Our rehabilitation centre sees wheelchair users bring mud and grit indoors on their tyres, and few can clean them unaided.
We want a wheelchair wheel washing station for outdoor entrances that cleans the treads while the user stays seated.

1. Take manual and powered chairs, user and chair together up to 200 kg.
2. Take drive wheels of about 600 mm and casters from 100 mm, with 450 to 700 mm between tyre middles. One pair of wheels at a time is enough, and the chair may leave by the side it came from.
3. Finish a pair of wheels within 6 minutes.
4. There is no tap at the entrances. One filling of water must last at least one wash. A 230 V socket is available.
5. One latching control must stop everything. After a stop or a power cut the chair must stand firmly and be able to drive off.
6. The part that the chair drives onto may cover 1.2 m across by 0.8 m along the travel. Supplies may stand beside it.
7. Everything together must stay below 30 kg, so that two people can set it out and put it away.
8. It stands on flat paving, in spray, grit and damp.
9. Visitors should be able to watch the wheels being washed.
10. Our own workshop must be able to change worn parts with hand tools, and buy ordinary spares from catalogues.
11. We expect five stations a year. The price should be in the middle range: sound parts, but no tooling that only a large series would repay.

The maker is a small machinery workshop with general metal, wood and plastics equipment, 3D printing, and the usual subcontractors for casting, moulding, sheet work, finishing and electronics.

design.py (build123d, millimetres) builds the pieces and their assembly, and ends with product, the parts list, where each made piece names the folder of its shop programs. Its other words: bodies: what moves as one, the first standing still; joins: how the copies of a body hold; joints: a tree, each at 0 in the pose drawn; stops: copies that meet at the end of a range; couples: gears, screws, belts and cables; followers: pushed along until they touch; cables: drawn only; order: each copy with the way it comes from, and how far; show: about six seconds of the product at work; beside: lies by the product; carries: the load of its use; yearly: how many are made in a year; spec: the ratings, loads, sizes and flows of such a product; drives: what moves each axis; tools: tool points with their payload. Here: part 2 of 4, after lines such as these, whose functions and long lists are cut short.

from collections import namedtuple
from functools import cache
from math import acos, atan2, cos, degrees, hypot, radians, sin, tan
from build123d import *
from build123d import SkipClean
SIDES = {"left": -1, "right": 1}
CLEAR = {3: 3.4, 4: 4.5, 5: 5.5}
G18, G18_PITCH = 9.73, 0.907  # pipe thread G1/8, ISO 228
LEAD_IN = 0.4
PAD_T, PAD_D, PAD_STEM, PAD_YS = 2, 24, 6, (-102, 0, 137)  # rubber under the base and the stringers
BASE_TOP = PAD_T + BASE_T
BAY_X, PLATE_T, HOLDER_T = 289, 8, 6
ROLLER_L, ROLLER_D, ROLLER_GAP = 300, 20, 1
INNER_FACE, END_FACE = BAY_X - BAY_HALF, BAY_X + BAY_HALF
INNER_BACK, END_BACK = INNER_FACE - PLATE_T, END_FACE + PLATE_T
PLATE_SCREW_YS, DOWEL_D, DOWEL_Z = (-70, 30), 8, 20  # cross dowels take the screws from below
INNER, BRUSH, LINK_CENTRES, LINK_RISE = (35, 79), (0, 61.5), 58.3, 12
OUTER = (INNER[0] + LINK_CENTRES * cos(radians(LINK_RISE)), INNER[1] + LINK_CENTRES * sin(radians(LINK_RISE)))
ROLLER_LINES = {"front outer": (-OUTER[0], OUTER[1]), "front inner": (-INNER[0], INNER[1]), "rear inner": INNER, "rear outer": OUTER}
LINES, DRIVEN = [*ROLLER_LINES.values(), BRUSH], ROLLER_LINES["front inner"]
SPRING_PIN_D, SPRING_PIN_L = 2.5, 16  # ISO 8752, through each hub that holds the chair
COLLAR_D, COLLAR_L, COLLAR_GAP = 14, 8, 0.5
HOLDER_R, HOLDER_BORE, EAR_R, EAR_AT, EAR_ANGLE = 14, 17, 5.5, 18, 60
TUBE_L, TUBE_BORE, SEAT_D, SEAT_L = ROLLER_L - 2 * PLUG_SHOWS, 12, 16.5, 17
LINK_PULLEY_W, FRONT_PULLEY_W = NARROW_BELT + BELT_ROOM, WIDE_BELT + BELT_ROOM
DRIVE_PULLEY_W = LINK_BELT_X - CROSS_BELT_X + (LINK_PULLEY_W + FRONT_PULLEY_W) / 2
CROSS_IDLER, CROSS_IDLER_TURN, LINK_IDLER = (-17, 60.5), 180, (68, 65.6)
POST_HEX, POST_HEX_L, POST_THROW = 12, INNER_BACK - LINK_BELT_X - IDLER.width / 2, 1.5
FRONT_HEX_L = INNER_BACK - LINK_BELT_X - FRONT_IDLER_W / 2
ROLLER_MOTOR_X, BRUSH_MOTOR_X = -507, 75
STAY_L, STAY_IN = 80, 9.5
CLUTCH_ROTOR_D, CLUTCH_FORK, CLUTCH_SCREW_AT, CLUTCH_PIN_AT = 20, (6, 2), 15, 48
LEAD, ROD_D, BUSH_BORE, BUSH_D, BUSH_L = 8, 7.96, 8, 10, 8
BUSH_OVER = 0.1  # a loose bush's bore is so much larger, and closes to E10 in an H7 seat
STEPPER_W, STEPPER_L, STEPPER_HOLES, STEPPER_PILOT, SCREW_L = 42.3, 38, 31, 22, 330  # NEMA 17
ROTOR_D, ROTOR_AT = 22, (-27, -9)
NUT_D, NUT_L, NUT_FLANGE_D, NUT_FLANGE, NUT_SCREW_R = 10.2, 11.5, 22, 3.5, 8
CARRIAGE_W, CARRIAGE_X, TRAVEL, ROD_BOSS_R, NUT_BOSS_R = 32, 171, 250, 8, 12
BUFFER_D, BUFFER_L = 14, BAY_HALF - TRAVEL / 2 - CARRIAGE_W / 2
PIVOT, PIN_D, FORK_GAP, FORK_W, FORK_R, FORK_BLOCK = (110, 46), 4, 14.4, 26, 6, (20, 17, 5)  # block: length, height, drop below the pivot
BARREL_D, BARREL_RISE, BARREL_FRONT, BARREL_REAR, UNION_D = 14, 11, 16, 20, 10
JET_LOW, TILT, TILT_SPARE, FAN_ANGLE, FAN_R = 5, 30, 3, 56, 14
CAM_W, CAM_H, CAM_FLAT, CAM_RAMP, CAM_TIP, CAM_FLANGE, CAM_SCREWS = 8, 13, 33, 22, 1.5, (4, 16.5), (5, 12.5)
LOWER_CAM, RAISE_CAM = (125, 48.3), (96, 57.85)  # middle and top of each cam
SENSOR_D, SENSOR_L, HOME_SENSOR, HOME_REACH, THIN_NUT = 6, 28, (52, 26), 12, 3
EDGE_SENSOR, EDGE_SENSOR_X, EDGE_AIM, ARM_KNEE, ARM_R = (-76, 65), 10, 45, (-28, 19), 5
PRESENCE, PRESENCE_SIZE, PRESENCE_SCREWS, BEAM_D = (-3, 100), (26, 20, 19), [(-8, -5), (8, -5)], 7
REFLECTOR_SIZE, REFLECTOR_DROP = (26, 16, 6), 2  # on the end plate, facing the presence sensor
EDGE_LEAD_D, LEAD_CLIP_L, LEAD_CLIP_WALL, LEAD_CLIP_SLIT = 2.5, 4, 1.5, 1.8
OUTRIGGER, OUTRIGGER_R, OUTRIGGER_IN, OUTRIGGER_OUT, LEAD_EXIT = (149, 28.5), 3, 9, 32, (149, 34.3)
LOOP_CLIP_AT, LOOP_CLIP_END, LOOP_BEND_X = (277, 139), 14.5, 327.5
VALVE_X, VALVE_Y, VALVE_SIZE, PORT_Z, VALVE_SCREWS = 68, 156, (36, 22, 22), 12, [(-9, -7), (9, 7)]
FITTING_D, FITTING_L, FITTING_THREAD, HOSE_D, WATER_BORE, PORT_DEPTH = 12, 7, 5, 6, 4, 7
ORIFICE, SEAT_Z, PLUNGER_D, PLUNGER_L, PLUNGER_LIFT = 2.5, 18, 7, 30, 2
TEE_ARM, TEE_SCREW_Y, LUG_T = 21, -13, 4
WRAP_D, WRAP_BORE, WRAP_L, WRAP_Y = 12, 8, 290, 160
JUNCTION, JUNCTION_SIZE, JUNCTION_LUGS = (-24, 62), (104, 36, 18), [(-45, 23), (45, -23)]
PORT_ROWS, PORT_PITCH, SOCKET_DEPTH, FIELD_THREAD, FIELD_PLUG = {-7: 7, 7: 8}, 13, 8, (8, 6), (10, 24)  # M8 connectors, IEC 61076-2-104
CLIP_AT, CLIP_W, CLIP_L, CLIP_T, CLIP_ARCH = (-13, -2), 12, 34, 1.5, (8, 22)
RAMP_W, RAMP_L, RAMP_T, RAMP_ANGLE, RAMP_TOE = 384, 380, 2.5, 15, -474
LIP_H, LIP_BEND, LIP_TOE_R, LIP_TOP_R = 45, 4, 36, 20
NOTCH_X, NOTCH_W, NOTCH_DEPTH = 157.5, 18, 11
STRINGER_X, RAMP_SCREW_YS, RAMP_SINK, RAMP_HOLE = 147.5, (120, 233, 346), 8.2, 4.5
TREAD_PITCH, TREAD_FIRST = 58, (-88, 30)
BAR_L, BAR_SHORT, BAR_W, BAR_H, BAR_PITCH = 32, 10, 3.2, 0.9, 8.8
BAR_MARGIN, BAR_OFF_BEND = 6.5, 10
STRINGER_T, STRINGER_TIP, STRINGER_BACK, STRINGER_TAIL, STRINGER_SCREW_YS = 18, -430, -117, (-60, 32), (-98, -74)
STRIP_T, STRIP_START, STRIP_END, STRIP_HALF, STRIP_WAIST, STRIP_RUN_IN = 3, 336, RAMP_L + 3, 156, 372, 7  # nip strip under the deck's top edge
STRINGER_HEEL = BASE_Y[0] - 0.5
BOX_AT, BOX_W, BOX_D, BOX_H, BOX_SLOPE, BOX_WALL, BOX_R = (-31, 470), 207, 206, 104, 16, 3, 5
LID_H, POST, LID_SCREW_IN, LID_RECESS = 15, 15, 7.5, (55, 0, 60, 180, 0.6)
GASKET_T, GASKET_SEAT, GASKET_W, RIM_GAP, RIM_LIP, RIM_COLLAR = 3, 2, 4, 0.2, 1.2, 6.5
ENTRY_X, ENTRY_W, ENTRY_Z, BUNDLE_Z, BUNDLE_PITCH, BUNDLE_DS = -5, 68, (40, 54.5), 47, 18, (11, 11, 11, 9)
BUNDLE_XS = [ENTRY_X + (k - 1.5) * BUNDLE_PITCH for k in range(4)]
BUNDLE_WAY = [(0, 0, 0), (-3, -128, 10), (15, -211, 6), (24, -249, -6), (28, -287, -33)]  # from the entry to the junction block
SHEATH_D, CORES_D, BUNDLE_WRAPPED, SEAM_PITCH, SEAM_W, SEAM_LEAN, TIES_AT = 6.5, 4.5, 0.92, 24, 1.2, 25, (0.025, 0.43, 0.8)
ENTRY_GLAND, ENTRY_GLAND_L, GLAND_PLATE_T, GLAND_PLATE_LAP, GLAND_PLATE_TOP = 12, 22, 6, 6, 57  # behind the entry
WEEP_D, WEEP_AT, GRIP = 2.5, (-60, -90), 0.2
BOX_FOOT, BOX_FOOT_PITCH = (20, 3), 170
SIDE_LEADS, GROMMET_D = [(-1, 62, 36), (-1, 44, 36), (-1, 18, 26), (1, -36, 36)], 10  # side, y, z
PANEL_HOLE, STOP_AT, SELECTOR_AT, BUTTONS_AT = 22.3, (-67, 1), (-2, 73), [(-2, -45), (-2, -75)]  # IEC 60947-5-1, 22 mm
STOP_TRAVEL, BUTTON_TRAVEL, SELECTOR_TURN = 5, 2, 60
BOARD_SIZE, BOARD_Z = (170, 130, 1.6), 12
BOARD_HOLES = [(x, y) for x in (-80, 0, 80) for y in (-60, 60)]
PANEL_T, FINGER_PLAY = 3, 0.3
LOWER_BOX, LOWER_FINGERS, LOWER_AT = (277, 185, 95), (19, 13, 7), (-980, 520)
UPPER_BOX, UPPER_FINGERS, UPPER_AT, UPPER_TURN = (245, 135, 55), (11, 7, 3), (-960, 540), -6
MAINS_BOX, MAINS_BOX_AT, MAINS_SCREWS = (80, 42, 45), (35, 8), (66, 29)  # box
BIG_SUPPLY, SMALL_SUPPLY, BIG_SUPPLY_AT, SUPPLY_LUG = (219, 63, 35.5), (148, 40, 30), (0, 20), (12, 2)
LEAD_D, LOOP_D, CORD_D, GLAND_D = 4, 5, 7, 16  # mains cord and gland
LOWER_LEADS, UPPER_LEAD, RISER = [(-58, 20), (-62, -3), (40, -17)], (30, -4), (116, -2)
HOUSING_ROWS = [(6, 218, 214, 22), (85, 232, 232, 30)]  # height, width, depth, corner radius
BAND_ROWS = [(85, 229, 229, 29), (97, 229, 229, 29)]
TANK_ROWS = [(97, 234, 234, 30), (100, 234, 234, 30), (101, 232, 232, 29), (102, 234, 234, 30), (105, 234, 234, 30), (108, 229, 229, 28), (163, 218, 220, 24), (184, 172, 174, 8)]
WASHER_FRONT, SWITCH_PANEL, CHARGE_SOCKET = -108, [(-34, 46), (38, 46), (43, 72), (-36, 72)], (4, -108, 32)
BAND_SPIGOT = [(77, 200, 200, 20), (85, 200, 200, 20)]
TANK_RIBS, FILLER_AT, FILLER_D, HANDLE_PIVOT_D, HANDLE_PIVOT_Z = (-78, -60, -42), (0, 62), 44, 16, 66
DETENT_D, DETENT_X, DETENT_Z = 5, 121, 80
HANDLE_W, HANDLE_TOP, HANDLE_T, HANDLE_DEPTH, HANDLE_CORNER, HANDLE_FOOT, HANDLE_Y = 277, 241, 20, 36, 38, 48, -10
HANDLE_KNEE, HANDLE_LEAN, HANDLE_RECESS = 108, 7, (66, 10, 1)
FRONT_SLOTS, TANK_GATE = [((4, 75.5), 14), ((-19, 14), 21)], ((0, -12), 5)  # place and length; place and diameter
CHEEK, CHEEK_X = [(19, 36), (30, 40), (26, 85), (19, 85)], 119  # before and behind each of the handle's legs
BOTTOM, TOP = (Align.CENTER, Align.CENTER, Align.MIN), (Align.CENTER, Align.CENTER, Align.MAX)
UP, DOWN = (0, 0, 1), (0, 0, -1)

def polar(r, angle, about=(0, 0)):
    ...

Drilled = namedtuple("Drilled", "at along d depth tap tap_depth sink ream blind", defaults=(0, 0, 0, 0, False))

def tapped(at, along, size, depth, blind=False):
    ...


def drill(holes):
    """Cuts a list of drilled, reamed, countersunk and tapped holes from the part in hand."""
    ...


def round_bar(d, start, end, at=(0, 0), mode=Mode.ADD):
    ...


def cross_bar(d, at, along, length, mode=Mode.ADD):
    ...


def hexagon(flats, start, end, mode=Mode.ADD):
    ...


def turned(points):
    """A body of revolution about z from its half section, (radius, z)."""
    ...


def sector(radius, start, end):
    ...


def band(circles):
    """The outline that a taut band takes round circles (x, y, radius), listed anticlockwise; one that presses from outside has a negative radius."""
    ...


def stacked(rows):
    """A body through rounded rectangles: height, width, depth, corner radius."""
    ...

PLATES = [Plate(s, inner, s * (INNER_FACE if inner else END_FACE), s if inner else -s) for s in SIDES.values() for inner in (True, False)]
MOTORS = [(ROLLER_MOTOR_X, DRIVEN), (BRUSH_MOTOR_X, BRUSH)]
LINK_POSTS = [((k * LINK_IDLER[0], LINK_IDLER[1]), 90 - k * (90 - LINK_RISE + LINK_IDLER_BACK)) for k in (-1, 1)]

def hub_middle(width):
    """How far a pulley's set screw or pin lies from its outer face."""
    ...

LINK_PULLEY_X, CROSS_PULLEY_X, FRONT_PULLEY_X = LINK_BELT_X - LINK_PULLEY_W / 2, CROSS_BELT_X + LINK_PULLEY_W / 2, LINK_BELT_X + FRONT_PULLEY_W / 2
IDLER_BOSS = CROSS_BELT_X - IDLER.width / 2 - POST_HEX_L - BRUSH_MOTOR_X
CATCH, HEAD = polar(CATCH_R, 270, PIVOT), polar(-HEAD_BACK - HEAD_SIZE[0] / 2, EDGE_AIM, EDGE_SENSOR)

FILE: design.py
def make_tilt_cam():
    """Stands out from a plate along z; its flat top is at y = 0."""
    with BuildPart() as cam:
        with BuildSketch(Plane.YZ):
            Polygon((-CAM_H, 0), (CAM_FLANGE[1], 0), (CAM_FLANGE[1], CAM_FLANGE[0]), (0, CAM_FLANGE[0]), (0, CAM_FLAT),
                    (CAM_TIP - CAM_H, CAM_FLAT + CAM_RAMP), (-CAM_H, CAM_FLAT + CAM_RAMP), align=None)
        extrude(amount=CAM_W / 2, both=True)
        with Locations([(0, y) for y in CAM_SCREWS]):
            Hole(CLEAR[3] / 2)
    return cam.part


def make_stepper():
    with BuildPart() as motor:
        with BuildSketch() as outline:
            Rectangle(STEPPER_W, STEPPER_W)
            chamfer(outline.vertices(), 4)
        extrude(amount=-STEPPER_L)
        round_bar(STEPPER_PILOT, 0, 2)
        with Locations((0, STEPPER_W / 2 + 2, 5 - STEPPER_L)):
            Box(16, 5, 8)
        round_bar(BUSH_BORE + 0.1, 4 - STEPPER_L, 2, mode=Mode.SUBTRACT)
        round_bar(ROTOR_D + 0.2, ROTOR_AT[0] - 0.05, ROTOR_AT[1] + 0.05, mode=Mode.SUBTRACT)
        with GridLocations(STEPPER_HOLES, STEPPER_HOLES, 2, 2):
            Hole(1.5, 5)
    return motor.part


def make_lead_screw():
    with BuildPart() as screw:
        round_bar(ROD_D, 5 - STEPPER_L, SCREW_L)
        chamfer(screw.edges().filter_by(GeomType.CIRCLE), LEAD_IN)
        round_bar(ROTOR_D, *ROTOR_AT)
    return screw.part


def make_lead_nut():
    with BuildPart() as nut:
        round_bar(NUT_FLANGE_D, 0, NUT_FLANGE)
        round_bar(NUT_D, -NUT_L, 0)
        Hole(BUSH_BORE / 2)
        with PolarLocations(NUT_SCREW_R, 4, -35):
            Hole(1.75)
    return nut.part


def sleeve(outside, inside, length):
    with BuildPart() as ring:
        round_bar(outside, 0, length)
        Hole(inside / 2)
    return ring.part


def make_bush():
    return sleeve(BUSH_D + 0.06, BUSH_BORE + BUSH_OVER, BUSH_L)


def make_buffer():
    return sleeve(BUFFER_D, ROD_D - 0.26, BUFFER_L)


def make_barrel_sensor():
    with BuildPart() as sensor:
        round_bar(SENSOR_D, -SENSOR_L, 0)
        chamfer(sensor.faces().sort_by(Axis.Z)[-1].edges(), LEAD_IN)
    return sensor.part


def make_presence_sensor():
    with BuildPart() as sensor:
        Box(*PRESENCE_SIZE, align=TOP)
        chamfer(sensor.faces().sort_by(Axis.Z)[0].edges().filter_by(Axis.Y), 3)
        round_bar(BEAM_D, -1, 0, mode=Mode.SUBTRACT)
        with Locations(PRESENCE_SCREWS):
            Hole(1.5, 6)
    return sensor.part


def make_reflector():
    """Its back is at z = 0, and the beam meets it at the origin."""
    with BuildPart() as reflector:
        with Locations((0, -REFLECTOR_DROP)):
            Box(*REFLECTOR_SIZE, align=BOTTOM)
        fillet(reflector.edges().filter_by(Axis.Z), 2)
        for at in PRESENCE_SCREWS:
            round_bar(3, 0, REFLECTOR_SIZE[2] - 1, at, Mode.SUBTRACT)
    return reflector.part


PORTS = [((k - (count - 1) / 2) * PORT_PITCH, y) for y, count in PORT_ROWS.items() for k in range(count)]


def make_junction_block():
    """The four bundles are potted into its back; the clutch and every motor, valve and sensor plug into its top."""
    with BuildPart() as block:
        Box(*JUNCTION_SIZE, align=BOTTOM)
        fillet(block.edges().filter_by(Axis.Z), 2)
        with BuildSketch():
            for x, y in JUNCTION_LUGS:
                add(band([(x, y, 5), (x, 0, 5)]))
        extrude(amount=LUG_T)
        with Locations(JUNCTION_LUGS):
            Hole(CLEAR[4] / 2)
        with Locations([(*at, JUNCTION_SIZE[2]) for at in PORTS]):
            Hole(FIELD_THREAD[0] / 2, SOCKET_DEPTH)
    return block.part


def make_field_plug():
    """Moulded round its lead."""
    d, length = FIELD_PLUG
    return turned([(LEAD_D / 2, -FIELD_THREAD[1]), (FIELD_THREAD[0] / 2, -FIELD_THREAD[1]), (FIELD_THREAD[0] / 2, 0), (d / 2, 0), (d / 2, 8), (d / 2 - 0.6, 8), (d / 2 - 0.6, 16),
                   (3, length), (LEAD_D / 2, length)])


def make_cable_clip():
    """Screwed down at the origin; the leads pass under its arch."""
    start, end = CLIP_ARCH
    with BuildPart() as clip:
        with BuildSketch(Plane.YZ):
            Polygon((-CLIP_W / 2, 0), (start, 0), (start + 2, LUG_T), (end - 2, LUG_T), (end, 0), (CLIP_L - CLIP_W / 2, 0), (CLIP_L - CLIP_W / 2, CLIP_T), (end + 1, CLIP_T),
                    (end - 1, LUG_T + CLIP_T), (start + 1, LUG_T + CLIP_T), (start - 1, LUG_T), (-CLIP_W / 2, LUG_T), align=None)
        extrude(amount=CLIP_W / 2, both=True)
        Hole(CLEAR[4] / 2)
    return clip.part


def make_loop_clip():
    """Screwed down at the origin; it squeezes the fixed end of a carriage's loop onto the base."""
    with BuildPart() as clip:
        with Locations((0, -CLIP_W / 2)):
            Box(CLIP_W, CLIP_W / 2 + LOOP_CLIP_END, LUG_T, align=(Align.CENTER, Align.MIN, Align.MIN))
        fillet(clip.edges().filter_by(Axis.Z), 1)
        with Locations((0, LEAD_EXIT[0] - LOOP_CLIP_AT[1])):
            Box(CLIP_W, 2 * EDGE_LEAD_D + GRIP, EDGE_LEAD_D - GRIP / 2, align=BOTTOM, mode=Mode.SUBTRACT)
        Hole(CLEAR[4] / 2)
    return clip.part


def make_spiral_wrap():
    with BuildPart() as wrap:
        add(sleeve(WRAP_D, WRAP_BORE, WRAP_L))
        with Locations([Pos(0, 0, z) * Rot(20, 0, 0) for z in range(10, WRAP_L, 14)]):
            add(sleeve(2 * WRAP_D, WRAP_D - 1.2, 0.8), mode=Mode.SUBTRACT)
    return wrap.part


# ---------------------------------------------------------------- water
def make_valve_body():
    """From the inlet at -x the water rises into the chamber, and falls through the seat to the outlet at +x."""
    length, width, height = VALVE_SIZE
    with BuildPart() as body:
        Box(length, width, height, align=BOTTOM)
        hexagon(22, height, height + 9)
        with Locations((0, 0, height + 9)):
            Cone(11, 7, 6, align=BOTTOM)
        round_bar(9, height + 15, height + 44)
        hexagon(11, height + 44, height + 47)
        for x, reach in ((-length / 2, length / 2 - 4), (-ORIFICE / 2, (length + ORIFICE) / 2)):
            cross_bar(WATER_BORE, (x, 0, PORT_Z), (1, 0, 0), reach, Mode.SUBTRACT)
        for x in (-6, 0):
            round_bar(ORIFICE, PORT_Z, SEAT_Z, (x, 0), Mode.SUBTRACT)
        round_bar(16, SEAT_Z, SEAT_Z + 4, mode=Mode.SUBTRACT)
        round_bar(PLUNGER_D + 0.1, SEAT_Z, SEAT_Z + PLUNGER_L + PLUNGER_LIFT, mode=Mode.SUBTRACT)
        for k in (-1, 1):
            cross_bar(G18, (k * length / 2, 0, PORT_Z), (-k, 0, 0), PORT_DEPTH, Mode.SUBTRACT)
        with Locations(VALVE_SCREWS):
            Hole(2, 6)
    return body.part


def make_valve_plunger():
    with BuildPart() as plunger:
        round_bar(PLUNGER_D, SEAT_Z, SEAT_Z + PLUNGER_L)
    return plunger.part


def make_valve_coil():
    height = VALVE_SIZE[2]
    return turned([(4.5, height + 15), (12, height + 15), (12, height + 39), (7, height + 44), (4.5, height + 44)])


def make_push_fitting():
    """G1/8 to 6 mm tube."""
    with BuildPart() as fitting:
        round_bar(G18, -FITTING_THREAD, 0)
        round_bar(FITTING_D, 0, FITTING_L)
        chamfer(fitting.faces().sort_by(Axis.Z)[-1].edges(), 1)
        Hole(WATER_BORE / 2)
        round_bar(HOSE_D, -2, FITTING_L, mode=Mode.SUBTRACT)
    return fitting.part


def make_union():
    """Push-in at both ends; bonded into the barrel from behind, up to its collar."""
    nose = -BARREL_FRONT - BARREL_REAR - FITTING_L
    with BuildPart() as union:
        round_bar(UNION_D - 0.06, nose, 0)
        round_bar(FITTING_D, 0, FITTING_L)
        chamfer([face.outer_wire().edge() for face in union.faces().filter_by(Axis.Z).sort_by(Axis.Z)[::2]], 1)
        Hole(WATER_BORE / 2)
        for start in (nose, -2):
            round_bar(HOSE_D, start, start + FITTING_L + 2, mode=Mode.SUBTRACT)
    return union.part


def make_nozzle():
    """A flat jet on a 6 mm stem."""
    with BuildPart() as nozzle:
        round_bar(HOSE_D + 0.03, -2, FITTING_L)
        round_bar(8, FITTING_L, FITTING_L + 5)
        round_bar(3, -2, FITTING_L + 3, mode=Mode.SUBTRACT)
        Hole(0.6)
        with Locations((0, 0, FITTING_L + 5)):
            Box(8, 1, 2, mode=Mode.SUBTRACT)
    return nozzle.part


def make_tee():
    with BuildPart() as tee:
        with Locations((0, TEE_SCREW_Y + 6, 0)):
            Box(10, 22, LUG_T, align=BOTTOM)
        Box(10, 8, PORT_Z, align=BOTTOM)
        for d, mode in ((FITTING_D, Mode.ADD), (HOSE_D, Mode.SUBTRACT)):
            cross_bar(d, (-TEE_ARM, 0, PORT_Z), (1, 0, 0), 2 * TEE_ARM, mode)
            cross_bar(d - 0.2, (0, 0, PORT_Z), (0, 1, 0), TEE_ARM, mode)
        round_bar(CLEAR[4], 0, LUG_T, (0, TEE_SCREW_Y), Mode.SUBTRACT)
    return tee.part


# ---------------------------------------------------------------- ramps
RAMP_FLAT = RAMP_W / 2 - RAMP_T - LIP_BEND
LIP_FLAT = LIP_H - RAMP_T - LIP_BEND
RAMP_SCREWS = [(k * STRINGER_X, y) for k in (-1, 1) for y in RAMP_SCREW_YS]


def tread_bars(inside):
    """The five-bar pattern, cut short where inside(x, y) ends: x, y, angle and length of each bar."""
    bars = []
    for i in range(-6, 13):
        for j in range(-2, 14):
            if (i + j) % 2:
                continue
            cell, angle = (TREAD_FIRST[0] + i * TREAD_PITCH / 2, TREAD_FIRST[1] + j * TREAD_PITCH / 2), 45 if i % 2 else -45
            for k in range(-2, 3):
                middle = polar(k * BAR_PITCH, angle + 90, cell)
                kept = [t for t in range(-BAR_L // 2, BAR_L // 2 + 1) if inside(*polar(t, angle, middle))]
                if len(kept) > BAR_SHORT and kept[-1] - kept[0] == len(kept) - 1:
                    bars.append((*polar((kept[0] + kept[-1]) / 2, angle, middle), angle, kept[-1] - kept[0]))
    return bars


def on_deck(x, y):
    return (abs(x) < RAMP_FLAT - BAR_OFF_BEND and BAR_MARGIN < y < RAMP_L - BAR_MARGIN
            and all(hypot(x - a, y - b) > RAMP_SINK / 2 + 8 for a, b in RAMP_SCREWS)
            and (abs(abs(x) - NOTCH_X) > NOTCH_W / 2 + BAR_MARGIN or y < RAMP_L - NOTCH_DEPTH - BAR_MARGIN))


def on_lip(x, y):
    """x counts on from the deck's edge up the lip's flat."""
    up = abs(x) - RAMP_FLAT
    corners = ((LIP_TOE_R, LIP_TOE_R - y), (LIP_TOP_R, y - RAMP_L + LIP_TOP_R))
    return (BAR_OFF_BEND < up < LIP_FLAT - BAR_MARGIN and BAR_MARGIN < y < RAMP_L - BAR_MARGIN
            and all(hypot(max(past, 0), max(up - LIP_FLAT + r, 0)) < r - BAR_MARGIN for r, past in corners))


@cache
def tread_bar(length):
    with BuildPart() as bar:
        for z, grow in ((0, 2 * BAR_H), (BAR_H, 0)):
            with BuildSketch(Plane.XY.offset(z)):
                SlotOverall(length + grow, BAR_W + grow)
        loft(ruled=True)
    return bar.part


def make_ramp():
    """The underside of the deck lies at z = 0, its toe at y = 0."""
    with BuildPart() as ramp:
        with BuildSketch(Plane.XZ):
            for inset, mode in ((0, Mode.ADD), (RAMP_T, Mode.SUBTRACT)):
                with Locations((0, LIP_H)):
                    RectangleRounded(RAMP_W - 2 * inset, 2 * (LIP_H - inset), LIP_BEND + RAMP_T - inset, mode=mode)
            split(bisect_by=Plane.XZ.offset(-LIP_H))
        extrude(amount=-RAMP_L)
        for end, radius in ((0, LIP_TOE_R), (-1, LIP_TOP_R)):
            fillet(ramp.edges().filter_by(Axis.X).group_by(Axis.Z)[-1].group_by(Axis.Y)[end], radius)
        with Locations([(k * NOTCH_X, RAMP_L) for k in (-1, 1)]):
            Box(NOTCH_W, 2 * NOTCH_DEPTH, 4 * RAMP_T, mode=Mode.SUBTRACT)
        drill([Drilled((*at, RAMP_T), DOWN, RAMP_HOLE, RAMP_T, sink=RAMP_SINK) for at in RAMP_SCREWS])
        bars = [(Pos(x, y) * Rot(0, 0, angle), length) for x, y, angle, length in tread_bars(on_deck)]
        for x, y, angle, length in tread_bars(on_lip):
            k = 1 if x > 0 else -1
            bars.append((Pos(k * RAMP_W / 2, y, RAMP_T + LIP_BEND + abs(x) - RAMP_FLAT) * Rot(0, -90 * k, 0) * Rot(0, 0, angle), length))
        with SkipClean():
            add([place * Pos(0, 0, RAMP_T) * tread_bar(length) for place, length in bars], clean=False)
            add([place * tread_bar(length) for place, length in bars], clean=False, mode=Mode.SUBTRACT)
    return ramp.part


STRIP_HOLES = [(k * STRINGER_X, RAMP_SCREW_YS[-1]) for k in (-1, 1)]


def strip_outline():
    """In the ramp's own x and y; its nose reaches in between the bearing holders."""
    half = [(STRIP_HALF, STRIP_START), (STRIP_HALF, STRIP_WAIST), (ROLLER_L / 2, STRIP_WAIST), (ROLLER_L / 2, STRIP_END)]
    with BuildSketch() as outline:
        Polygon(*half, *[(-x, y) for x, y in reversed(half)], align=None)
        fillet(outline.vertices(), 1.5)
        with Locations(STRIP_HOLES):
            Circle(RAMP_HOLE / 2, mode=Mode.SUBTRACT)
    return outline.sketch


def make_nip_strip():
    """Clamped under the deck by its top screws, it closes the gap to the front roller to 2.4 mm, and to 4.4 at the mouth."""
    with BuildPart() as strip:
        extrude(strip_outline(), STRIP_T)
    return strip.part


def under_deck(along, drop=0):
    """(y, z) of a place so far up the ramp, and so far below its deck."""
    return polar(drop, RAMP_ANGLE - 90, polar(along, RAMP_ANGLE, (RAMP_TOE, 0)))


STRINGER_HOLES = [
    *[Drilled((*under_deck(y, STRIP_T * (y > STRIP_START)), STRINGER_T / 2), (*polar(1, RAMP_ANGLE - 90), 0), 2.8, 19, blind=True) for y in RAMP_SCREW_YS],
    *[Drilled((y, BASE_TOP, STRINGER_T / 2), (0, 1, 0), 2.8, 20, blind=True) for y in STRINGER_SCREW_YS],
]


def stringer_outline():
    """A wedge under the deck, rebated for the nip strip, with a tail that laps onto the base."""
    under = lambda y, drop=0: (y, (y - RAMP_TOE) * tan(radians(RAMP_ANGLE)) - drop / cos(radians(RAMP_ANGLE)))
    with BuildSketch() as outline:
        Polygon((STRINGER_TIP, PAD_T), (STRINGER_HEEL, PAD_T), (STRINGER_HEEL, BASE_TOP), (STRINGER_TAIL[0], BASE_TOP), STRINGER_TAIL, (STRINGER_BACK, STRINGER_TAIL[1]),
                under(STRINGER_BACK, STRIP_T), under_deck(STRIP_START - 2, STRIP_T), under_deck(STRIP_START - 2 - STRIP_RUN_IN), under(STRINGER_TIP), align=None)
        fillet(outline.vertices().filter_by(lambda v: (v.X, v.Y) == (STRINGER_BACK, STRINGER_TAIL[1])), 6)
        fillet(outline.vertices().sort_by_distance((*under_deck(STRIP_START - 2, STRIP_T), 0))[0], 6)
        with Locations(polar(3, -45, (STRINGER_HEEL, BASE_TOP))):
            Circle(3.5, mode=Mode.SUBTRACT)
    return outline.sketch


def make_stringer():
    with BuildPart() as stringer:
        extrude(stringer_outline(), STRINGER_T)
        drill(STRINGER_HOLES)
    return stringer.part


def sole_outline():
    with BuildSketch() as outline:
        with Locations((0, STRINGER_TIP)):
            RectangleRounded(STRINGER_T, STRINGER_HEEL - 2 - STRINGER_TIP, 1, align=(Align.CENTER, Align.MIN))
    return outline.sketch


def make_stringer_sole():
    """It grips the paving, and keeps the wood out of the wet."""
    with BuildPart() as sole:
        extrude(sole_outline(), PAD_T)
    return sole.part


# ---------------------------------------------------------------- control box
LID = Plane((0, 0, BOX_H), x_dir=(1, 0, 0), z_dir=(0, -sin(radians(BOX_SLOPE)), cos(radians(BOX_SLOPE))))
LID_SEAT, LID_THREAD_END = 7, 30
LID_SCREWS = [(i * (BOX_W / 2 - LID_SCREW_IN), j * (BOX_D / 2 - LID_SCREW_IN)) for i in (-1, 1) for j in (-1, 1)]


def lid_height(y):
    return BOX_H + y * tan(radians(BOX_SLOPE))


def box_room():
    with BuildSketch() as room:
        Rectangle(BOX_W - 2 * BOX_WALL, BOX_D - 2 * BOX_WALL)
        with Locations(LID_SCREWS):
            RectangleRounded(POST, POST, 4, mode=Mode.SUBTRACT)
    return room.sketch


def make_control_box():
    with BuildPart() as box:
        with BuildSketch():
            RectangleRounded(BOX_W, BOX_D, BOX_R)
        extrude(amount=2 * BOX_H)
        with BuildSketch(Plane.XY.offset(BOX_WALL)):
            add(box_room())
        extrude(amount=2 * BOX_H, mode=Mode.SUBTRACT)
        split(bisect_by=LID.offset(-LID_H - RIM_GAP), keep=Keep.BOTTOM)
        # the gasket's seat; the outer lip and a collar round each screw stop the lid
        with BuildPart(mode=Mode.SUBTRACT):
            with BuildSketch():
                RectangleRounded(BOX_W - 2 * RIM_LIP, BOX_D - 2 * RIM_LIP, BOX_R - RIM_LIP)
                with Locations(LID_SCREWS):
                    Circle(RIM_COLLAR / 2, mode=Mode.SUBTRACT)
            extrude(amount=2 * BOX_H)
            split(bisect_by=LID.offset(-LID_H - GASKET_SEAT))
        for at in BOARD_HOLES:
            round_bar(7, BOX_WALL, BOARD_Z, at)
            round_bar(2.3, BOX_WALL - 1, BOARD_Z, at, Mode.SUBTRACT)
        for x, y in LID_SCREWS:
            round_bar(3, lid_height(y) - LID_THREAD_END, 2 * BOX_H, (x, y), Mode.SUBTRACT)
        # the entry ends below the gasket's seat, and a weep hole lets condensation out
        with Locations((ENTRY_X, -BOX_D / 2, ENTRY_Z[0])):
            Box(ENTRY_W, 2 * BOX_WALL, ENTRY_Z[1] - ENTRY_Z[0], align=BOTTOM, mode=Mode.SUBTRACT)
        round_bar(WEEP_D, 0, BOX_WALL, WEEP_AT, Mode.SUBTRACT)
        for side, y, z in SIDE_LEADS:
            cross_bar(GROMMET_D, (side * BOX_W / 2, y, z), (-side, 0, 0), BOX_WALL, Mode.SUBTRACT)
    return box.part


def make_control_lid():
    """Its face is at z = 0; the walls stand upright once it lies on the sloping box."""
    upright = LID.location.inverse() * Plane.XY.location
    with BuildPart() as lid:
        with BuildSketch(upright):
            RectangleRounded(BOX_W, BOX_D, BOX_R)
        extrude(amount=2 * BOX_H)
        split(bisect_by=Plane.XY, keep=Keep.BOTTOM)
        split(bisect_by=Plane.XY.offset(-LID_H))
        chamfer(lid.faces().sort_by(Axis.Z)[-1].edges(), 1)
        with BuildPart(mode=Mode.SUBTRACT):
            with BuildSketch(upright):
                add(box_room())
            extrude(amount=2 * BOX_H)
            split(bisect_by=Plane.XY.offset(-BOX_WALL - 1), keep=Keep.BOTTOM)
        with Locations(STOP_AT, SELECTOR_AT, *BUTTONS_AT):
            Hole(PANEL_HOLE / 2)
        with Locations(LID_RECESS[:2]):
            Box(*LID_RECESS[2:], align=TOP, mode=Mode.SUBTRACT)
        with Locations([upright * Pos(x, y, lid_height(y) - LID_SEAT) for x, y in LID_SCREWS]):
            Cylinder(3.2, 2 * LID_SEAT, align=BOTTOM, mode=Mode.SUBTRACT)
            Cylinder(1.7, 2 * LID_H, mode=Mode.SUBTRACT)
    return lid.part


def gasket_outline():
    """It lies on the sloping rim, so it is longer than the box is deep."""
    stretch = 1 / cos(radians(BOX_SLOPE))
    width, length, screws = BOX_W - 2 * RIM_LIP - 0.4, (BOX_D - 2 * RIM_LIP) * stretch - 1, [(x, y * stretch) for x, y in LID_SCREWS]
    with BuildSketch() as outline:
        RectangleRounded(width, length, BOX_R - RIM_LIP)
        with BuildSketch(mode=Mode.SUBTRACT):
            Rectangle(width - 2 * GASKET_W, length - 2 * GASKET_W)
            with Locations(screws):
                RectangleRounded(POST, POST, 3, mode=Mode.SUBTRACT)
        with Locations(screws):
            Circle(RIM_COLLAR / 2 + 0.6, mode=Mode.SUBTRACT)
    return outline.sketch


def make_lid_gasket():
    with BuildPart() as gasket:
        extrude(gasket_outline(), GASKET_T)
    return gasket.part


GLAND_HOLES = [tapped((x, BUNDLE_Z, GLAND_PLATE_T), DOWN, ENTRY_GLAND, GLAND_PLATE_T) for x in BUNDLE_XS]


def gland_plate_outline():
    with BuildSketch() as outline:
        with Locations((ENTRY_X, GLAND_PLATE_TOP)):
            RectangleRounded(ENTRY_W + 2 * GLAND_PLATE_LAP, GLAND_PLATE_TOP - ENTRY_Z[0] + GLAND_PLATE_LAP, 1, align=(Align.CENTER, Align.MAX))
    return outline.sketch


def make_gland_plate():
    """Solvent-welded to the wall all round the entry; a gland in each hole seals and grips one bundle's sheathed cable."""
    with BuildPart() as plate:
        extrude(gland_plate_outline(), GLAND_PLATE_T)
        drill(GLAND_HOLES)
    return plate.part


@cache
def bundle_way():
    with BuildLine() as way:
        Spline(*BUNDLE_WAY, tangents=((0, -1, 0), (0.05, -1, -0.8)))
    return way.edge()


def on_bundle(part):
    """So far along the way: z runs on toward the station, x across and y up."""
    at, onward = bundle_way() @ part, bundle_way() % part
    return Plane(at, x_dir=Vector(UP).cross(onward), z_dir=onward).location


def make_bundle_sheath():
    """The sheath of a bundle's cable, from inside the gland that grips it to the junction block's back; its cores are listed with the cables."""
    with BuildPart() as sheath:
        with BuildSketch(on_bundle(0)) as section:
            Circle(SHEATH_D / 2)
            Circle(CORES_D / 2 + GRIP, mode=Mode.SUBTRACT)
        sweep(path=bundle_way())
        extrude(section.sketch, -BOX_WALL - GLAND_PLATE_T - ENTRY_GLAND_L - 1)
        split(bisect_by=Plane.ZX.offset(BUNDLE_WAY[-1][1]))
    return sheath.part

def bundle_wrap(d):
    length = bundle_way().length
    with BuildPart() as wrap:
        with BuildSketch(on_bundle(0)):
            Circle(d / 2)
            Circle((SHEATH_D - GRIP) / 2, mode=Mode.SUBTRACT)
        sweep(path=bundle_way().trim(0, BUNDLE_WRAPPED))
        with Locations([on_bundle(k * SEAM_PITCH / length) * Rot(0, SEAM_LEAN, 0) * Pos(0, SHEATH_D / 2 - d / 2 - 1, 0) for k in range(1, int(BUNDLE_WRAPPED * length / SEAM_PITCH) + 1)]):
            add(sleeve(2 * d, d, SEAM_W), mode=Mode.SUBTRACT)
    return wrap.part


def make_bundle_wrap():
    return bundle_wrap(BUNDLE_DS[0])


def make_thin_wrap():
    return bundle_wrap(BUNDLE_DS[-1])


def make_box_foot():
    d, height = BOX_FOOT
    return turned([(0, -height), (0.42 * d, -height), (d / 2, 0), (0, 0)])


def grommet(cable_d):
    bore = (cable_d - GRIP) / 2
    return turned([(bore, 1.5), (6.5, 1.5), (6.5, 0), (GROMMET_D / 2, 0), (GROMMET_D / 2, -BOX_WALL), (6, -BOX_WALL), (5, -BOX_WALL - 2), (bore, -BOX_WALL - 2)])


def make_grommet():
    return grommet(LEAD_D)


def make_loop_grommet():
    return grommet(LOOP_D)


def make_gland():
    """M16 x 1.5, EN 62444."""
    with BuildPart() as gland:
        round_bar(GLAND_D, -8, 0)
        hexagon(19, 0, 3.5)
        add(turned([(0, 3.5), (7.6, 3.5), (7.6, 5.5), (10.6, 5.5), (10.6, 19), (7.6, 25), (0, 25)]))
        Hole(CORD_D / 2)
    return gland.part


def make_entry_gland():
    """M12 x 1.5, EN 62444, with its cap drawn up: the seal is closer than the sheath."""
    with BuildPart() as gland:
        round_bar(ENTRY_GLAND, -8, 0)
        hexagon(15, 0, 3.5)
        add(turned([(0, 3.5), (6, 3.5), (6, 5.5), (8.35, 5.5), (8.35, 16.5), (6, ENTRY_GLAND_L), (0, ENTRY_GLAND_L)]))
        Hole(SHEATH_D / 2 + GRIP)
        add(turned([(SHEATH_D / 2 - GRIP, 8), (SHEATH_D, 8), (SHEATH_D, 16), (SHEATH_D / 2 - GRIP, 16)]))
    return gland.part


def make_board():
    with BuildPart() as board:
        with BuildSketch():
            Rectangle(*BOARD_SIZE[:2])
            with Locations(BOARD_HOLES):
                Circle(1.6, mode=Mode.SUBTRACT)
        extrude(amount=BOARD_SIZE[2])
    return board.part


SWITCH_D, SWITCH_DEPTH, BUTTON_DEPTH, STEM_D, STEM_END = 22, 36, 20, 10, -14
TAB_PITCH, TAB_SIZE = (10, 9), (0.8, 5, 7)


def switch_tabs(contacts):
    """Two tabs to each contact, side by side."""
    return [(i * TAB_PITCH[0] / 2, (j - (contacts - 1) / 2) * TAB_PITCH[1]) for j in range(contacts) for i in (-1, 1)]


def switch_body(flange, travel, depth=SWITCH_DEPTH, contacts=1):
    """A 22 mm panel switch: its flange's half section above the panel, and the room in which the stem's collar moves."""
    with BuildPart() as body:
        add(turned([(0, -depth), (SWITCH_D / 2, -depth), (SWITCH_D / 2, 0), *flange, (0, flange[-1][1])]))
        round_bar(STEM_D + 0.2, STEM_END, flange[-1][1], mode=Mode.SUBTRACT)
        round_bar(STEM_D + 4.4, STEM_END - travel, STEM_END + 2, mode=Mode.SUBTRACT)
        with Locations([(*at, -depth) for at in switch_tabs(contacts)]):
            Box(*TAB_SIZE, align=TOP)
    return body.part


def switch_stem(top):
    round_bar(STEM_D, STEM_END, top)
    round_bar(STEM_D + 4, STEM_END, STEM_END + 2)


def make_stop_body():
    return switch_body([(31, 0), (31, 1), (14.5, 1), (14.5, 9), (11, 12), (11, 22)], STOP_TRAVEL, contacts=2)


def make_stop_head():
    with BuildPart() as head:
        add(turned([(0, 28), (12, 28), (20.5, 33), (20.5, 38), (17, 41), (13, 42), (12.5, 41.5), (8, 42), (7.5, 43), (0, 43.5)]))
        switch_stem(28)
    return head.part


def make_button_body():
    return switch_body([(12.5, 0), (12.5, 3), (10.5, 6)], BUTTON_TRAVEL, BUTTON_DEPTH)


def make_button_cap():
    with BuildPart() as cap:
        add(turned([(0, 8.2), (8.5, 8.2), (8.5, 10), (7.5, 11), (0, 10.4)]))
        switch_stem(8.2)
    return cap.part


def make_selector_body():
    with BuildPart() as body:
        add(switch_body([(23, 0), (23, 0.5), (14.5, 0.5), (14.5, 5), (13, 7)], 0.2))
        with BuildSketch(Plane.XY.offset(STEM_END - 0.2)):
            add(sector(9.2, -10, 10 + SELECTOR_TURN))
        extrude(amount=2.2, mode=Mode.SUBTRACT)
    return body.part


def make_selector_knob():
    with BuildPart() as knob:
        add(turned([(0, 7.2), (13.5, 7.2), (13.5, 12), (12, 14), (0, 14)]))
        switch_stem(7.2)
        with BuildSketch(Plane.XY.offset(14)):
            add(band([(*polar(9, 240), 4), (*polar(14, 60), 2.5)]))
        extrude(amount=12)
        with BuildSketch(Plane.XY.offset(STEM_END)):
            add(sector(9, -10, 10))
        extrude(amount=2)
    return knob.part


def make_ring_nut():
    return sleeve(28, SWITCH_D, 5)


def make_power_plug():
    """An XT60 pair, mated."""
    with BuildPart() as plug:
        Box(30, 16, 8, align=BOTTOM)
        chamfer(plug.faces().sort_by(Axis.Y)[0].edges().filter_by(Axis.X), 2.5)
    return plug.part


def make_usb_plug():
    with BuildPart() as plug:
        Box(22, 15, 7, align=BOTTOM)
        fillet(plug.edges().filter_by(Axis.X), 2)
        with Locations((-17, 0, 3.5)):
            Box(12, 12, 4.5)
    return plug.part


def make_mains_plug():
    """CEE 7/7 with a residual current breaker in its body, lying on its side"""
    with BuildPart() as plug:
        Box(80, 50, 44, align=(Align.MIN, Align.CENTER, Align.MIN))
        fillet(plug.edges(), 6)
        cross_bar(37, (0, 0, 22), (-1, 0, 0), 18)
        for k in (-1, 1):
            cross_bar(4.8, (-18, k * 9.5, 22), (-1, 0, 0), 19)
    return plug.part


# ---------------------------------------------------------------- supply boxes
def supply_screws(size, at=(0, 0)):
    return [(at[0] + k * (size[0] - SUPPLY_LUG[0]) / 2, at[1] + k * (size[1] / 2 - 10)) for k in (-1, 1)]


MAINS_FIXINGS = [(MAINS_BOX_AT[0] + i * MAINS_SCREWS[0] / 2, MAINS_BOX_AT[1] + j * MAINS_SCREWS[1] / 2) for i in (-1, 1) for j in (-1, 1)]
VENTS = [(x, z, 3, 22) for x in range(-105, 76, 15) for z in (-22, 24)]
MAINS_LEAD = (116, -25)
UPPER_RISER = tuple(Vector(*RISER).add(Vector(*LOWER_AT)).sub(Vector(*UPPER_AT)).rotate(Axis.Z, -UPPER_TURN))[:2]
# name: box, fingers, the two box directions that it spans, round holes (x, y, d), slots (x, y, w, h), countersunk holes
PANELS = {
    "Lower floor": (LOWER_BOX, LOWER_FINGERS, (0, 1), [], [], supply_screws(BIG_SUPPLY, BIG_SUPPLY_AT)),
    "Lower top": (LOWER_BOX, LOWER_FINGERS, (0, 1), [(*RISER, GROMMET_D)], [], []),
    "Lower front": (LOWER_BOX, LOWER_FINGERS, (0, 2), [(*at, CLEAR[3]) for at in MAINS_FIXINGS], [], []),
    "Lower back": (LOWER_BOX, LOWER_FINGERS, (0, 2), [(*MAINS_LEAD, GLAND_D + 0.3)], VENTS, []),
    "Lower left end": (LOWER_BOX, LOWER_FINGERS, (1, 2), [], [], []),
    "Lower right end": (LOWER_BOX, LOWER_FINGERS, (1, 2), [(*at, GROMMET_D) for at in LOWER_LEADS], [], []),
    "Upper floor": (UPPER_BOX, UPPER_FINGERS, (0, 1), [(*UPPER_RISER, GROMMET_D)], [], supply_screws(SMALL_SUPPLY)),
    "Upper top": (UPPER_BOX, UPPER_FINGERS, (0, 1), [(45, -12, 6)], [], []),
    "Upper side": (UPPER_BOX, UPPER_FINGERS, (0, 2), [], [], []),
    "Upper left end": (UPPER_BOX, UPPER_FINGERS, (1, 2), [], [], []),
    "Upper right end": (UPPER_BOX, UPPER_FINGERS, (1, 2), [(*UPPER_LEAD, GROMMET_D)], [], []),
}


def panel_outline(name):
    """Floors and tops keep the corners; long walls keep them against the ends."""
    box, fingers, spans, holes, slots, _ = PANELS[name]
    width, height = (box[k] for k in spans)
    keeps = {(0, 1): (True, True), (0, 2): (False, True), (1, 2): (False, False)}[spans]
    with BuildSketch() as outline:
        Rectangle(width, height)
        for way, length, across in ((0, width, height), (1, height, width)):
            count = fingers[spans[way]]
            for k in range(keeps[way], count, 2):
                along = (k + 0.5) * length / count - length / 2
                with Locations([(along, side * across / 2)[::1 - 2 * way] for side in (-1, 1)]):
                    Rectangle(*(length / count + FINGER_PLAY, 2 * PANEL_T)[::1 - 2 * way], mode=Mode.SUBTRACT)
        for x, y, d in holes:
            with Locations((x, y)):
                Circle(d / 2, mode=Mode.SUBTRACT)
        for x, y, w, h in slots:
            with Locations((x, y)):
                SlotOverall(h, w, rotation=90, mode=Mode.SUBTRACT)
    return outline.sketch


def panel_holes(name):
    return [Drilled((*at, 0), UP, CLEAR[3], PANEL_T, sink=6.9) for at in PANELS[name][5]]


def panel(name):
    with BuildPart() as sheet:
        extrude(panel_outline(name), PANEL_T)
        if panel_holes(name):
            drill(panel_holes(name))
    return sheet.part


def make_lower_floor():
    return panel("Lower floor")


def make_lower_top():
    return panel("Lower top")


def make_lower_front():
    return panel("Lower front")


def make_lower_back():
    return panel("Lower back")


def make_lower_left_end():
    return panel("Lower left end")


def make_lower_right_end():
    return panel("Lower right end")


def make_upper_floor():
    return panel("Upper floor")


def make_upper_top():
    return panel("Upper top")


def make_upper_side():
    return panel("Upper side")


def make_upper_left_end():
    return panel("Upper left end")


def make_upper_right_end():
    return panel("Upper right end")


def potted_supply(size):
    """A lead leaves each end, above its mounting lug."""
    with BuildPart() as unit:
        Box(size[0] - 2 * SUPPLY_LUG[0], *size[1:], align=BOTTOM)
        fillet(unit.faces().sort_by(Axis.Z)[-1].edges().filter_by(Axis.X), 4)
        Box(*size[:2], SUPPLY_LUG[1], align=BOTTOM)
        with Locations(supply_screws(size)):
            Hole(1.8)
    return unit.part


MAINS_HOLES = [(x - MAINS_BOX_AT[0], y - MAINS_BOX_AT[1]) for x, y in MAINS_FIXINGS]


def make_power_supply():
    return potted_supply(BIG_SUPPLY)


def make_charge_supply():
    return potted_supply(SMALL_SUPPLY)


def make_mains_box():
    with BuildPart() as unit:
        Box(*MAINS_BOX, align=BOTTOM)
        fillet(unit.faces().sort_by(Axis.Z)[-1].edges().filter_by(Axis.X), 4)
        with Locations(MAINS_HOLES):
            Hole(1.5, 6)
    return unit.part


# ---------------------------------------------------------------- washer
def on_front(depth=0):
    return Plane.XZ.offset(-WASHER_FRONT - depth)


def switch_outline(depth, grow=0):
    with BuildSketch(on_front(depth)) as outline:
        Polygon(*SWITCH_PANEL, align=None)
        fillet(outline.vertices(), 4)
        if grow:
            offset(amount=grow)
    return outline.sketch


def make_washer_housing():
    top = HOUSING_ROWS[-1][0]
    with BuildPart() as housing:
        add(stacked(HOUSING_ROWS))
        with GridLocations(168, 168, 2, 2):
            Cylinder(18, HOUSING_ROWS[0][0], align=BOTTOM)
        with BuildSketch(on_front()):
            Polygon((-56, 22), (56, 22), (72, top), (-72, top), align=None)
        extrude(amount=20, mode=Mode.SUBTRACT)
        for k in (-1, 1):
            cross_bar(22, (k * 44, WASHER_FRONT - 10, 2), (0, 1, 0), 40, Mode.SUBTRACT)
            cross_bar(HANDLE_PIVOT_D, (k * 100, HANDLE_Y, HANDLE_PIVOT_Z), (k, 0, 0), HANDLE_W / 2 - 102)
            cross_bar(DETENT_D, (k * 100, HANDLE_Y, DETENT_Z), (k, 0, 0), DETENT_X - 100)
            with BuildSketch(Plane.YZ.offset(k * 104)):
                for side in (-1, 1):
                    Polygon(*[(HANDLE_Y + side * y, z) for y, z in CHEEK[::side]], align=None)
            extrude(amount=k * (CHEEK_X - 104))
        with BuildSketch(on_front(3)):
            for at, length in FRONT_SLOTS:
                with Locations(at):
                    SlotOverall(length, 2)
        extrude(amount=6, mode=Mode.SUBTRACT)
        add(stacked(BAND_SPIGOT), mode=Mode.SUBTRACT)
        extrude(switch_outline(4), 4, mode=Mode.SUBTRACT)
        cross_bar(FIELD_THREAD[0], CHARGE_SOCKET, (0, 1, 0), 10, Mode.SUBTRACT)
    return housing.part


def make_washer_band():
    top = BAND_ROWS[0][0]
    with BuildPart() as rim:
        add(stacked(BAND_ROWS))
        add(stacked([(z, width + 0.04, depth + 0.04, r) for z, width, depth, r in BAND_SPIGOT]))
        with BuildSketch(on_front()):
            Polygon((-62, top - 6), (62, top - 6), (70, top), (-70, top), align=None)
        extrude(amount=BAND_ROWS[0][2] / 2 + WASHER_FRONT)
    return rim.part


def make_washer_switch():
    with BuildPart() as switch:
        extrude(switch_outline(4, 0.02), 9)
        with Locations([(2, WASHER_FRONT - 5, z) for z in (54, 62)]):
            Box(54, 2, 3)
    return switch.part


def make_washer_tank():
    top, front = TANK_ROWS[-1][0], TANK_ROWS[-3][2] / 2
    with BuildPart() as tank:
        add(stacked(TANK_ROWS))
        with BuildSketch(Plane.XY.offset(top)):
            with Locations([(0, y) for y in TANK_RIBS]):
                SlotOverall(122, 7)
        extrude(amount=2.5, taper=30)
        with BuildSketch(Plane.XZ.offset(front - 5)):
            with Locations((0, 137)):
                RectangleRounded(84, 32, 4)
        extrude(amount=10, mode=Mode.SUBTRACT)
        round_bar(FILLER_D, top, top + 6, FILLER_AT)
        round_bar(TANK_GATE[1], top - 0.8, top, TANK_GATE[0], Mode.SUBTRACT)
    return tank.part


def make_washer_cap():
    with BuildPart() as cap:
        round_bar(FILLER_D + 8, 0, 9)
        fillet(cap.faces().sort_by(Axis.Z)[-1].edges(), 3)
        with Locations((0, FILLER_D / 2 + 6, 5)):
            Box(22, 14, 4)
        round_bar(FILLER_D, 0, 6, mode=Mode.SUBTRACT)
    return cap.part


def make_washer_handle():
    def arch(inset):
        x, z, corner = HANDLE_W / 2 - inset, HANDLE_TOP - inset, HANDLE_CORNER - 0.6 * inset
        with BuildSketch(Plane.XZ) as outline:
            half = [(x, HANDLE_FOOT), (x, HANDLE_KNEE), (x - HANDLE_LEAN, z - corner), (x - HANDLE_LEAN - corner, z)]
            Polygon(*half, *[(-u, v) for u, v in reversed(half)], align=None)
            fillet(outline.vertices().filter_by(lambda v: v.Y > HANDLE_FOOT + 1), 14)
        return outline.sketch

    with BuildPart() as handle:
        extrude(arch(0), HANDLE_DEPTH / 2, both=True)
        chamfer(handle.edges().filter_by(lambda e: abs(e.center().Y) > HANDLE_DEPTH / 2 - 0.1 and e.center().Z > HANDLE_FOOT + 1), 4)
        extrude(arch(HANDLE_T - 6), HANDLE_DEPTH, both=True, mode=Mode.SUBTRACT)
        extrude(arch(HANDLE_T - 6), HANDLE_DEPTH / 2 - 6, both=True)
        extrude(arch(HANDLE_T), HANDLE_DEPTH, both=True, mode=Mode.SUBTRACT)
        with BuildSketch(Plane.XY.offset(HANDLE_TOP)):
            RectangleRounded(*HANDLE_RECESS[:2], 3)
        extrude(amount=-HANDLE_RECESS[2], mode=Mode.SUBTRACT)
        cross_bar(HANDLE_PIVOT_D, (-HANDLE_W / 2, 0, HANDLE_PIVOT_Z), (1, 0, 0), HANDLE_W, Mode.SUBTRACT)
        cross_bar(DETENT_D, (-DETENT_X, 0, DETENT_Z), (1, 0, 0), 2 * DETENT_X, Mode.SUBTRACT)
    return handle.part


def make_charge_plug():
    """A right-angle snap-in plug: two poles charge the washer's battery, and two feed the relay in its pump's lead."""
    with BuildPart() as plug:
        with BuildSketch(Plane.XZ.offset(1.5)):
            Polygon((3, -20), (10, -20), (10, 6), (-7, 6), (-7, -3), (0, -8), align=None)
        extrude(amount=10)
        cross_bar(FIELD_THREAD[0], (0, -1.5, 0), (0, 1, 0), 11)
    return plug.part


# ---------------------------------------------------------------- standard parts
def socket_screw(d, length):
    """ISO 4762."""
    head, key = {3: (5.5, 2.5), 4: (7, 3), 5: (8.5, 4)}[d]
    with BuildPart() as screw:
        round_bar(d, -length, 0)
        round_bar(head, 0, d)
        hexagon(key, 0.45 * d, d, Mode.SUBTRACT)
    return screw.part


def flanged_screw(d, length):
    """A button head on a flange, which spreads its load on acrylic."""
    with BuildPart() as screw:
        add(turned([(0, -length), (d / 2, -length), (d / 2, 0), (1.17 * d, 0), (1.17 * d, 0.2 * d), (0.9 * d, 0.2 * d), (0.75 * d, 0.42 * d), (0.45 * d, 0.55 * d), (0, 0.55 * d)]))
        hexagon(d / 2 + 0.5, 0.2 * d, d, Mode.SUBTRACT)
    return screw.part


def hex_bolt(length):
    """ISO 4017, M4."""
    with BuildPart() as bolt:
        round_bar(4, -length, 0)
        hexagon(7, 0, 2.8)
    return bolt.part


def flange_nut(d):
    """With a nylon insert."""
    with BuildPart() as nut:
        round_bar(2.35 * d, 0, 1)
        hexagon(d + 3, 1, d + 0.5)
        round_bar(d + 2.6, d + 0.5, d + 2)
        Hole(d / 2)
    return nut.part


def make_cross_dowel():
    with BuildPart() as dowel:
        round_bar(DOWEL_D, 0, PLATE_T)
        chamfer(dowel.edges().filter_by(GeomType.CIRCLE), LEAD_IN)
        with Locations((0, 0, PLATE_T)):
            Box(1, DOWEL_D, 1, align=TOP, mode=Mode.SUBTRACT)
        cross_bar(4, (0, -DOWEL_D / 2, PLATE_T / 2), (0, 1, 0), DOWEL_D, Mode.SUBTRACT)
    return dowel.part


def set_screw(length, d=4):
    """ISO 4026."""
    with BuildPart() as screw:
        round_bar(d, -length, 0)
        chamfer(screw.faces().sort_by(Axis.Z)[0].edges(), 0.12 * d)
        hexagon(d / 2, -2, 0, Mode.SUBTRACT)
    return screw.part


def heat_set_insert(d, length):
    with BuildPart() as insert:
        round_bar(d + 1, -length, 0)
        Hole(d / 2)
    return insert.part


def sunk_screw(d, length):
    """ISO 10642."""
    with BuildPart() as screw:
        add(turned([(0, -length), (d / 2, -length), (d / 2, -0.62 * d), (1.12 * d, 0), (0, 0)]))
        hexagon(d / 2 + 0.5, -0.44 * d, 0, Mode.SUBTRACT)
    return screw.part


def cross_recess(top, width):
    with Locations([Pos(0, 0, top) * Rot(0, 0, angle) for angle in (0, 90)]):
        Box(width, 0.8, 1.3, align=TOP, mode=Mode.SUBTRACT)


def wood_screw(length):
    with BuildPart() as screw:
        add(turned([(0, -length), (0.15, -length), (2, 4.8 - length), (2, -2), (4, 0), (0, 0)]))
        cross_recess(0, 4.4)
    return screw.part


def pan_screw(d, length, point=0):
    with BuildPart() as screw:
        tip = [(0.3, -length), (d / 2, point - length)] if point else [(d / 2, -length)]
        add(turned([(0, -length), *tip, (d / 2, 0), (2.75, 0), (2.75, 1.3), (1.7, 2.4), (0, 2.4)]))
        cross_recess(2.4, 3)
    return screw.part


def hex_nut(d, flats, height, insert=0):
    with BuildPart() as nut:
        hexagon(flats, 0, height)
        if insert:
            round_bar(flats - 0.4, height, height + insert)
        Hole(d / 2)
    return nut.part


def make_stay():
    with BuildPart() as rod:
        round_bar(5, -STAY_L, 0)
    return rod.part


def make_pivot_pin():
    """ISO 8745: the ridges of its grooves bite into one cheek of the fork."""
    with BuildPart() as pin:
        round_bar(PIN_D, 0, FORK_W)
        round_bar(PIN_D + 0.08, FORK_W / 2, FORK_W - 1)
        chamfer(pin.edges().filter_by(lambda e: e.geom_type == GeomType.CIRCLE and e.center().Z in (0, FORK_W)), LEAD_IN)
    return pin.part


def make_spring_pin():
    """ISO 8752, lying along y."""
    with BuildPart() as pin:
        for d, mode in ((SPRING_PIN_D + 0.08, Mode.ADD), (0.6 * SPRING_PIN_D, Mode.SUBTRACT)):
            cross_bar(d, (0, -SPRING_PIN_L / 2, 0), (0, 1, 0), SPRING_PIN_L, mode)
    return pin.part


def outer_ring(size):
    with BuildPart() as ring:
        add(sleeve(size.d, size.ring + 1, size.width))
        round_bar(size.ring + 5.02, 1.49, size.width - 1.49, mode=Mode.SUBTRACT)
    return ring.part


def inner_ring(size):
    """With a band for the balls that keep it in the outer ring."""
    with BuildPart() as ring:
        round_bar(size.ring, 0, size.width)
        round_bar(size.ring + 5, 1.5, size.width - 1.5)
        Hole(size.bore / 2)
    return ring.part


# ---------------------------------------------------------------- placing
def across(x, at=(0, 0), way=1, turn=0):
    """A piece whose z runs across the station, toward way; its y points up, less the turn."""
    return Plane((x, *at), x_dir=(0, way, 0), z_dir=(way, 0, 0)).location * Rot(0, 0, turn * way)


def slab(side, inner, outer, at=(0, 0), turn=0):
    """A flat piece that fills the room between two distances from the middle."""
    return across(min(side * inner, side * outer), at, 1, turn)


def radial(place, z, tip, length):
    """A set screw on a hub's y, with its tip at that radius."""
    return place * Pos(0, tip + length, z) * Rot(-90, 0, 0)


def from_below(at):
    return Pos(*at, PAD_T) * Rot(180, 0, 0)


def wall(box, name, side):
    """A panel on a box whose floor's middle is the origin."""
    length, depth, height = box
    if name == "level":
        return Pos(0, 0, (height - PANEL_T) * (side > 0))
    if name == "long":
        return Plane.XZ.shift_origin((0, 0, height / 2)).offset(-side * depth / 2 - PANEL_T * (side < 0)).location
    return Plane.YZ.shift_origin((0, 0, height / 2)).offset(side * length / 2 - PANEL_T * (side > 0)).location


S = list(SIDES.values())
SEATS = [(plate, line) for plate in PLATES for line in LINES]
ROLLER_SEATS, BRUSH_SEATS = [seat for seat in SEATS if seat[1] != BRUSH], [seat for seat in SEATS if seat[1] == BRUSH]
HOLDERS = [across(plate.face, line, plate.way, EAR_ANGLE) for plate, line in SEATS]
ROLLER_BEARINGS, BRUSH_BEARINGS = ([across(plate.face, line, -plate.way) for plate, line in seats] for seats in (ROLLER_SEATS, BRUSH_SEATS))
PLATE_BACKS = [across(plate.face - plate.way * PLATE_T, way=plate.way) for plate in PLATES]
ROLLERS = [across(s * (BAY_X - TUBE_L / 2), line, s) for line in ROLLER_LINES.values() for s in S]
PLUGS = [*ROLLERS, *[place * Pos(0, 0, TUBE_L) * Rot(0, 180, 0) for place in ROLLERS]]
HUBS = [across(s * BAY_X + k * ROLLER_L / 2, BRUSH, -k) for s in S for k in (-1, 1)]
COLLARED = [(s, line) for s in S for line in ROLLER_LINES.values() if (s, line) != (-1, DRIVEN)]
COLLARS = [across(s * (END_BACK + COLLAR_GAP), line, s) for s, line in COLLARED]
LINK_PULLEYS = [across(CROSS_PULLEY_X, INNER, -1), across(LINK_PULLEY_X, INNER), across(LINK_PULLEY_X, OUTER)]
FRONT_PULLEY, DRIVE_PULLEY = (across(FRONT_PULLEY_X, line, -1) for line in LINES[:2])
ROLLER_MOTOR, BRUSH_MOTOR = (across(*motor) for motor in MOTORS)
SPRING_PINS = [FRONT_PULLEY * Pos(0, 0, hub_middle(FRONT_PULLEY_W)), DRIVE_PULLEY * Pos(0, 0, hub_middle(DRIVE_PULLEY_W)), ROLLER_MOTOR * Pos(0, 0, CLUTCH_PIN_AT)]
POSTS = [across(BRUSH_MOTOR_X + IDLER_BOSS, CROSS_IDLER, 1, CROSS_IDLER_TURN), *[across(INNER_BACK, at, -1, turn) for at, turn in LINK_POSTS]]
CROSS_POST, FRONT_POST, REAR_POST = POSTS
IDLERS = [place * Pos(0, 0, FRONT_HEX_L if place == FRONT_POST else POST_HEX_L) for place in POSTS]
REFLECTORS = [across(s * END_FACE, PRESENCE, -s) for s in S]
CARRIAGES = [across(s * CARRIAGE_X) for s in S]
BARRELS = [place * Pos(*PIVOT) * Rot(0, 0, -JET_LOW) for place in CARRIAGES]
EYES = [place * Pos(*EDGE_SENSOR, s * k * EDGE_SENSOR_X) * Rot(0, 0, EDGE_AIM) * Rot(0, 90, 0) for s, place in zip(S, CARRIAGES) for k in (-1, 1)]
CATCHES = [place * Pos(*CATCH, FORK_GAP / 2) for place in CARRIAGES]
NOSES = [place * Pos(-BARREL_FRONT, BARREL_RISE) * Rot(0, -90, 0) for place in BARRELS]
TAILS = [place * Pos(BARREL_REAR, BARREL_RISE) * Rot(0, 90, 0) for place in BARRELS]
CAMS = [place for s in S for place in (across(s * INNER_FACE, LOWER_CAM, s), across(s * END_FACE, RAISE_CAM, -s))]
VALVES = [Pos(s * VALVE_X, VALVE_Y, BASE_TOP) * Rot(0, 0, 90 - 90 * s) for s in S]
FIELD_PLUGS = [Pos(*JUNCTION, BASE_TOP) * Pos(*at, JUNCTION_SIZE[2]) for at in PORTS]
RAMPS = [Pos(s * BAY_X, RAMP_TOE) * Rot(RAMP_ANGLE, 0, 0) for s in S]
CONSOLE = Pos(*BOX_AT, BOX_FOOT[1])
PANEL = CONSOLE * LID.location
CONTROLS = [PANEL * Pos(*at) for at in (STOP_AT, SELECTOR_AT, *BUTTONS_AT)]
LOWER, UPPER = Pos(*LOWER_AT), Pos(*UPPER_AT, LOWER_BOX[2]) * Rot(0, 0, UPPER_TURN)
MAINS = LOWER * wall(LOWER_BOX, "long", -1) * Pos(*MAINS_BOX_AT) * Rot(0, 180, 0)
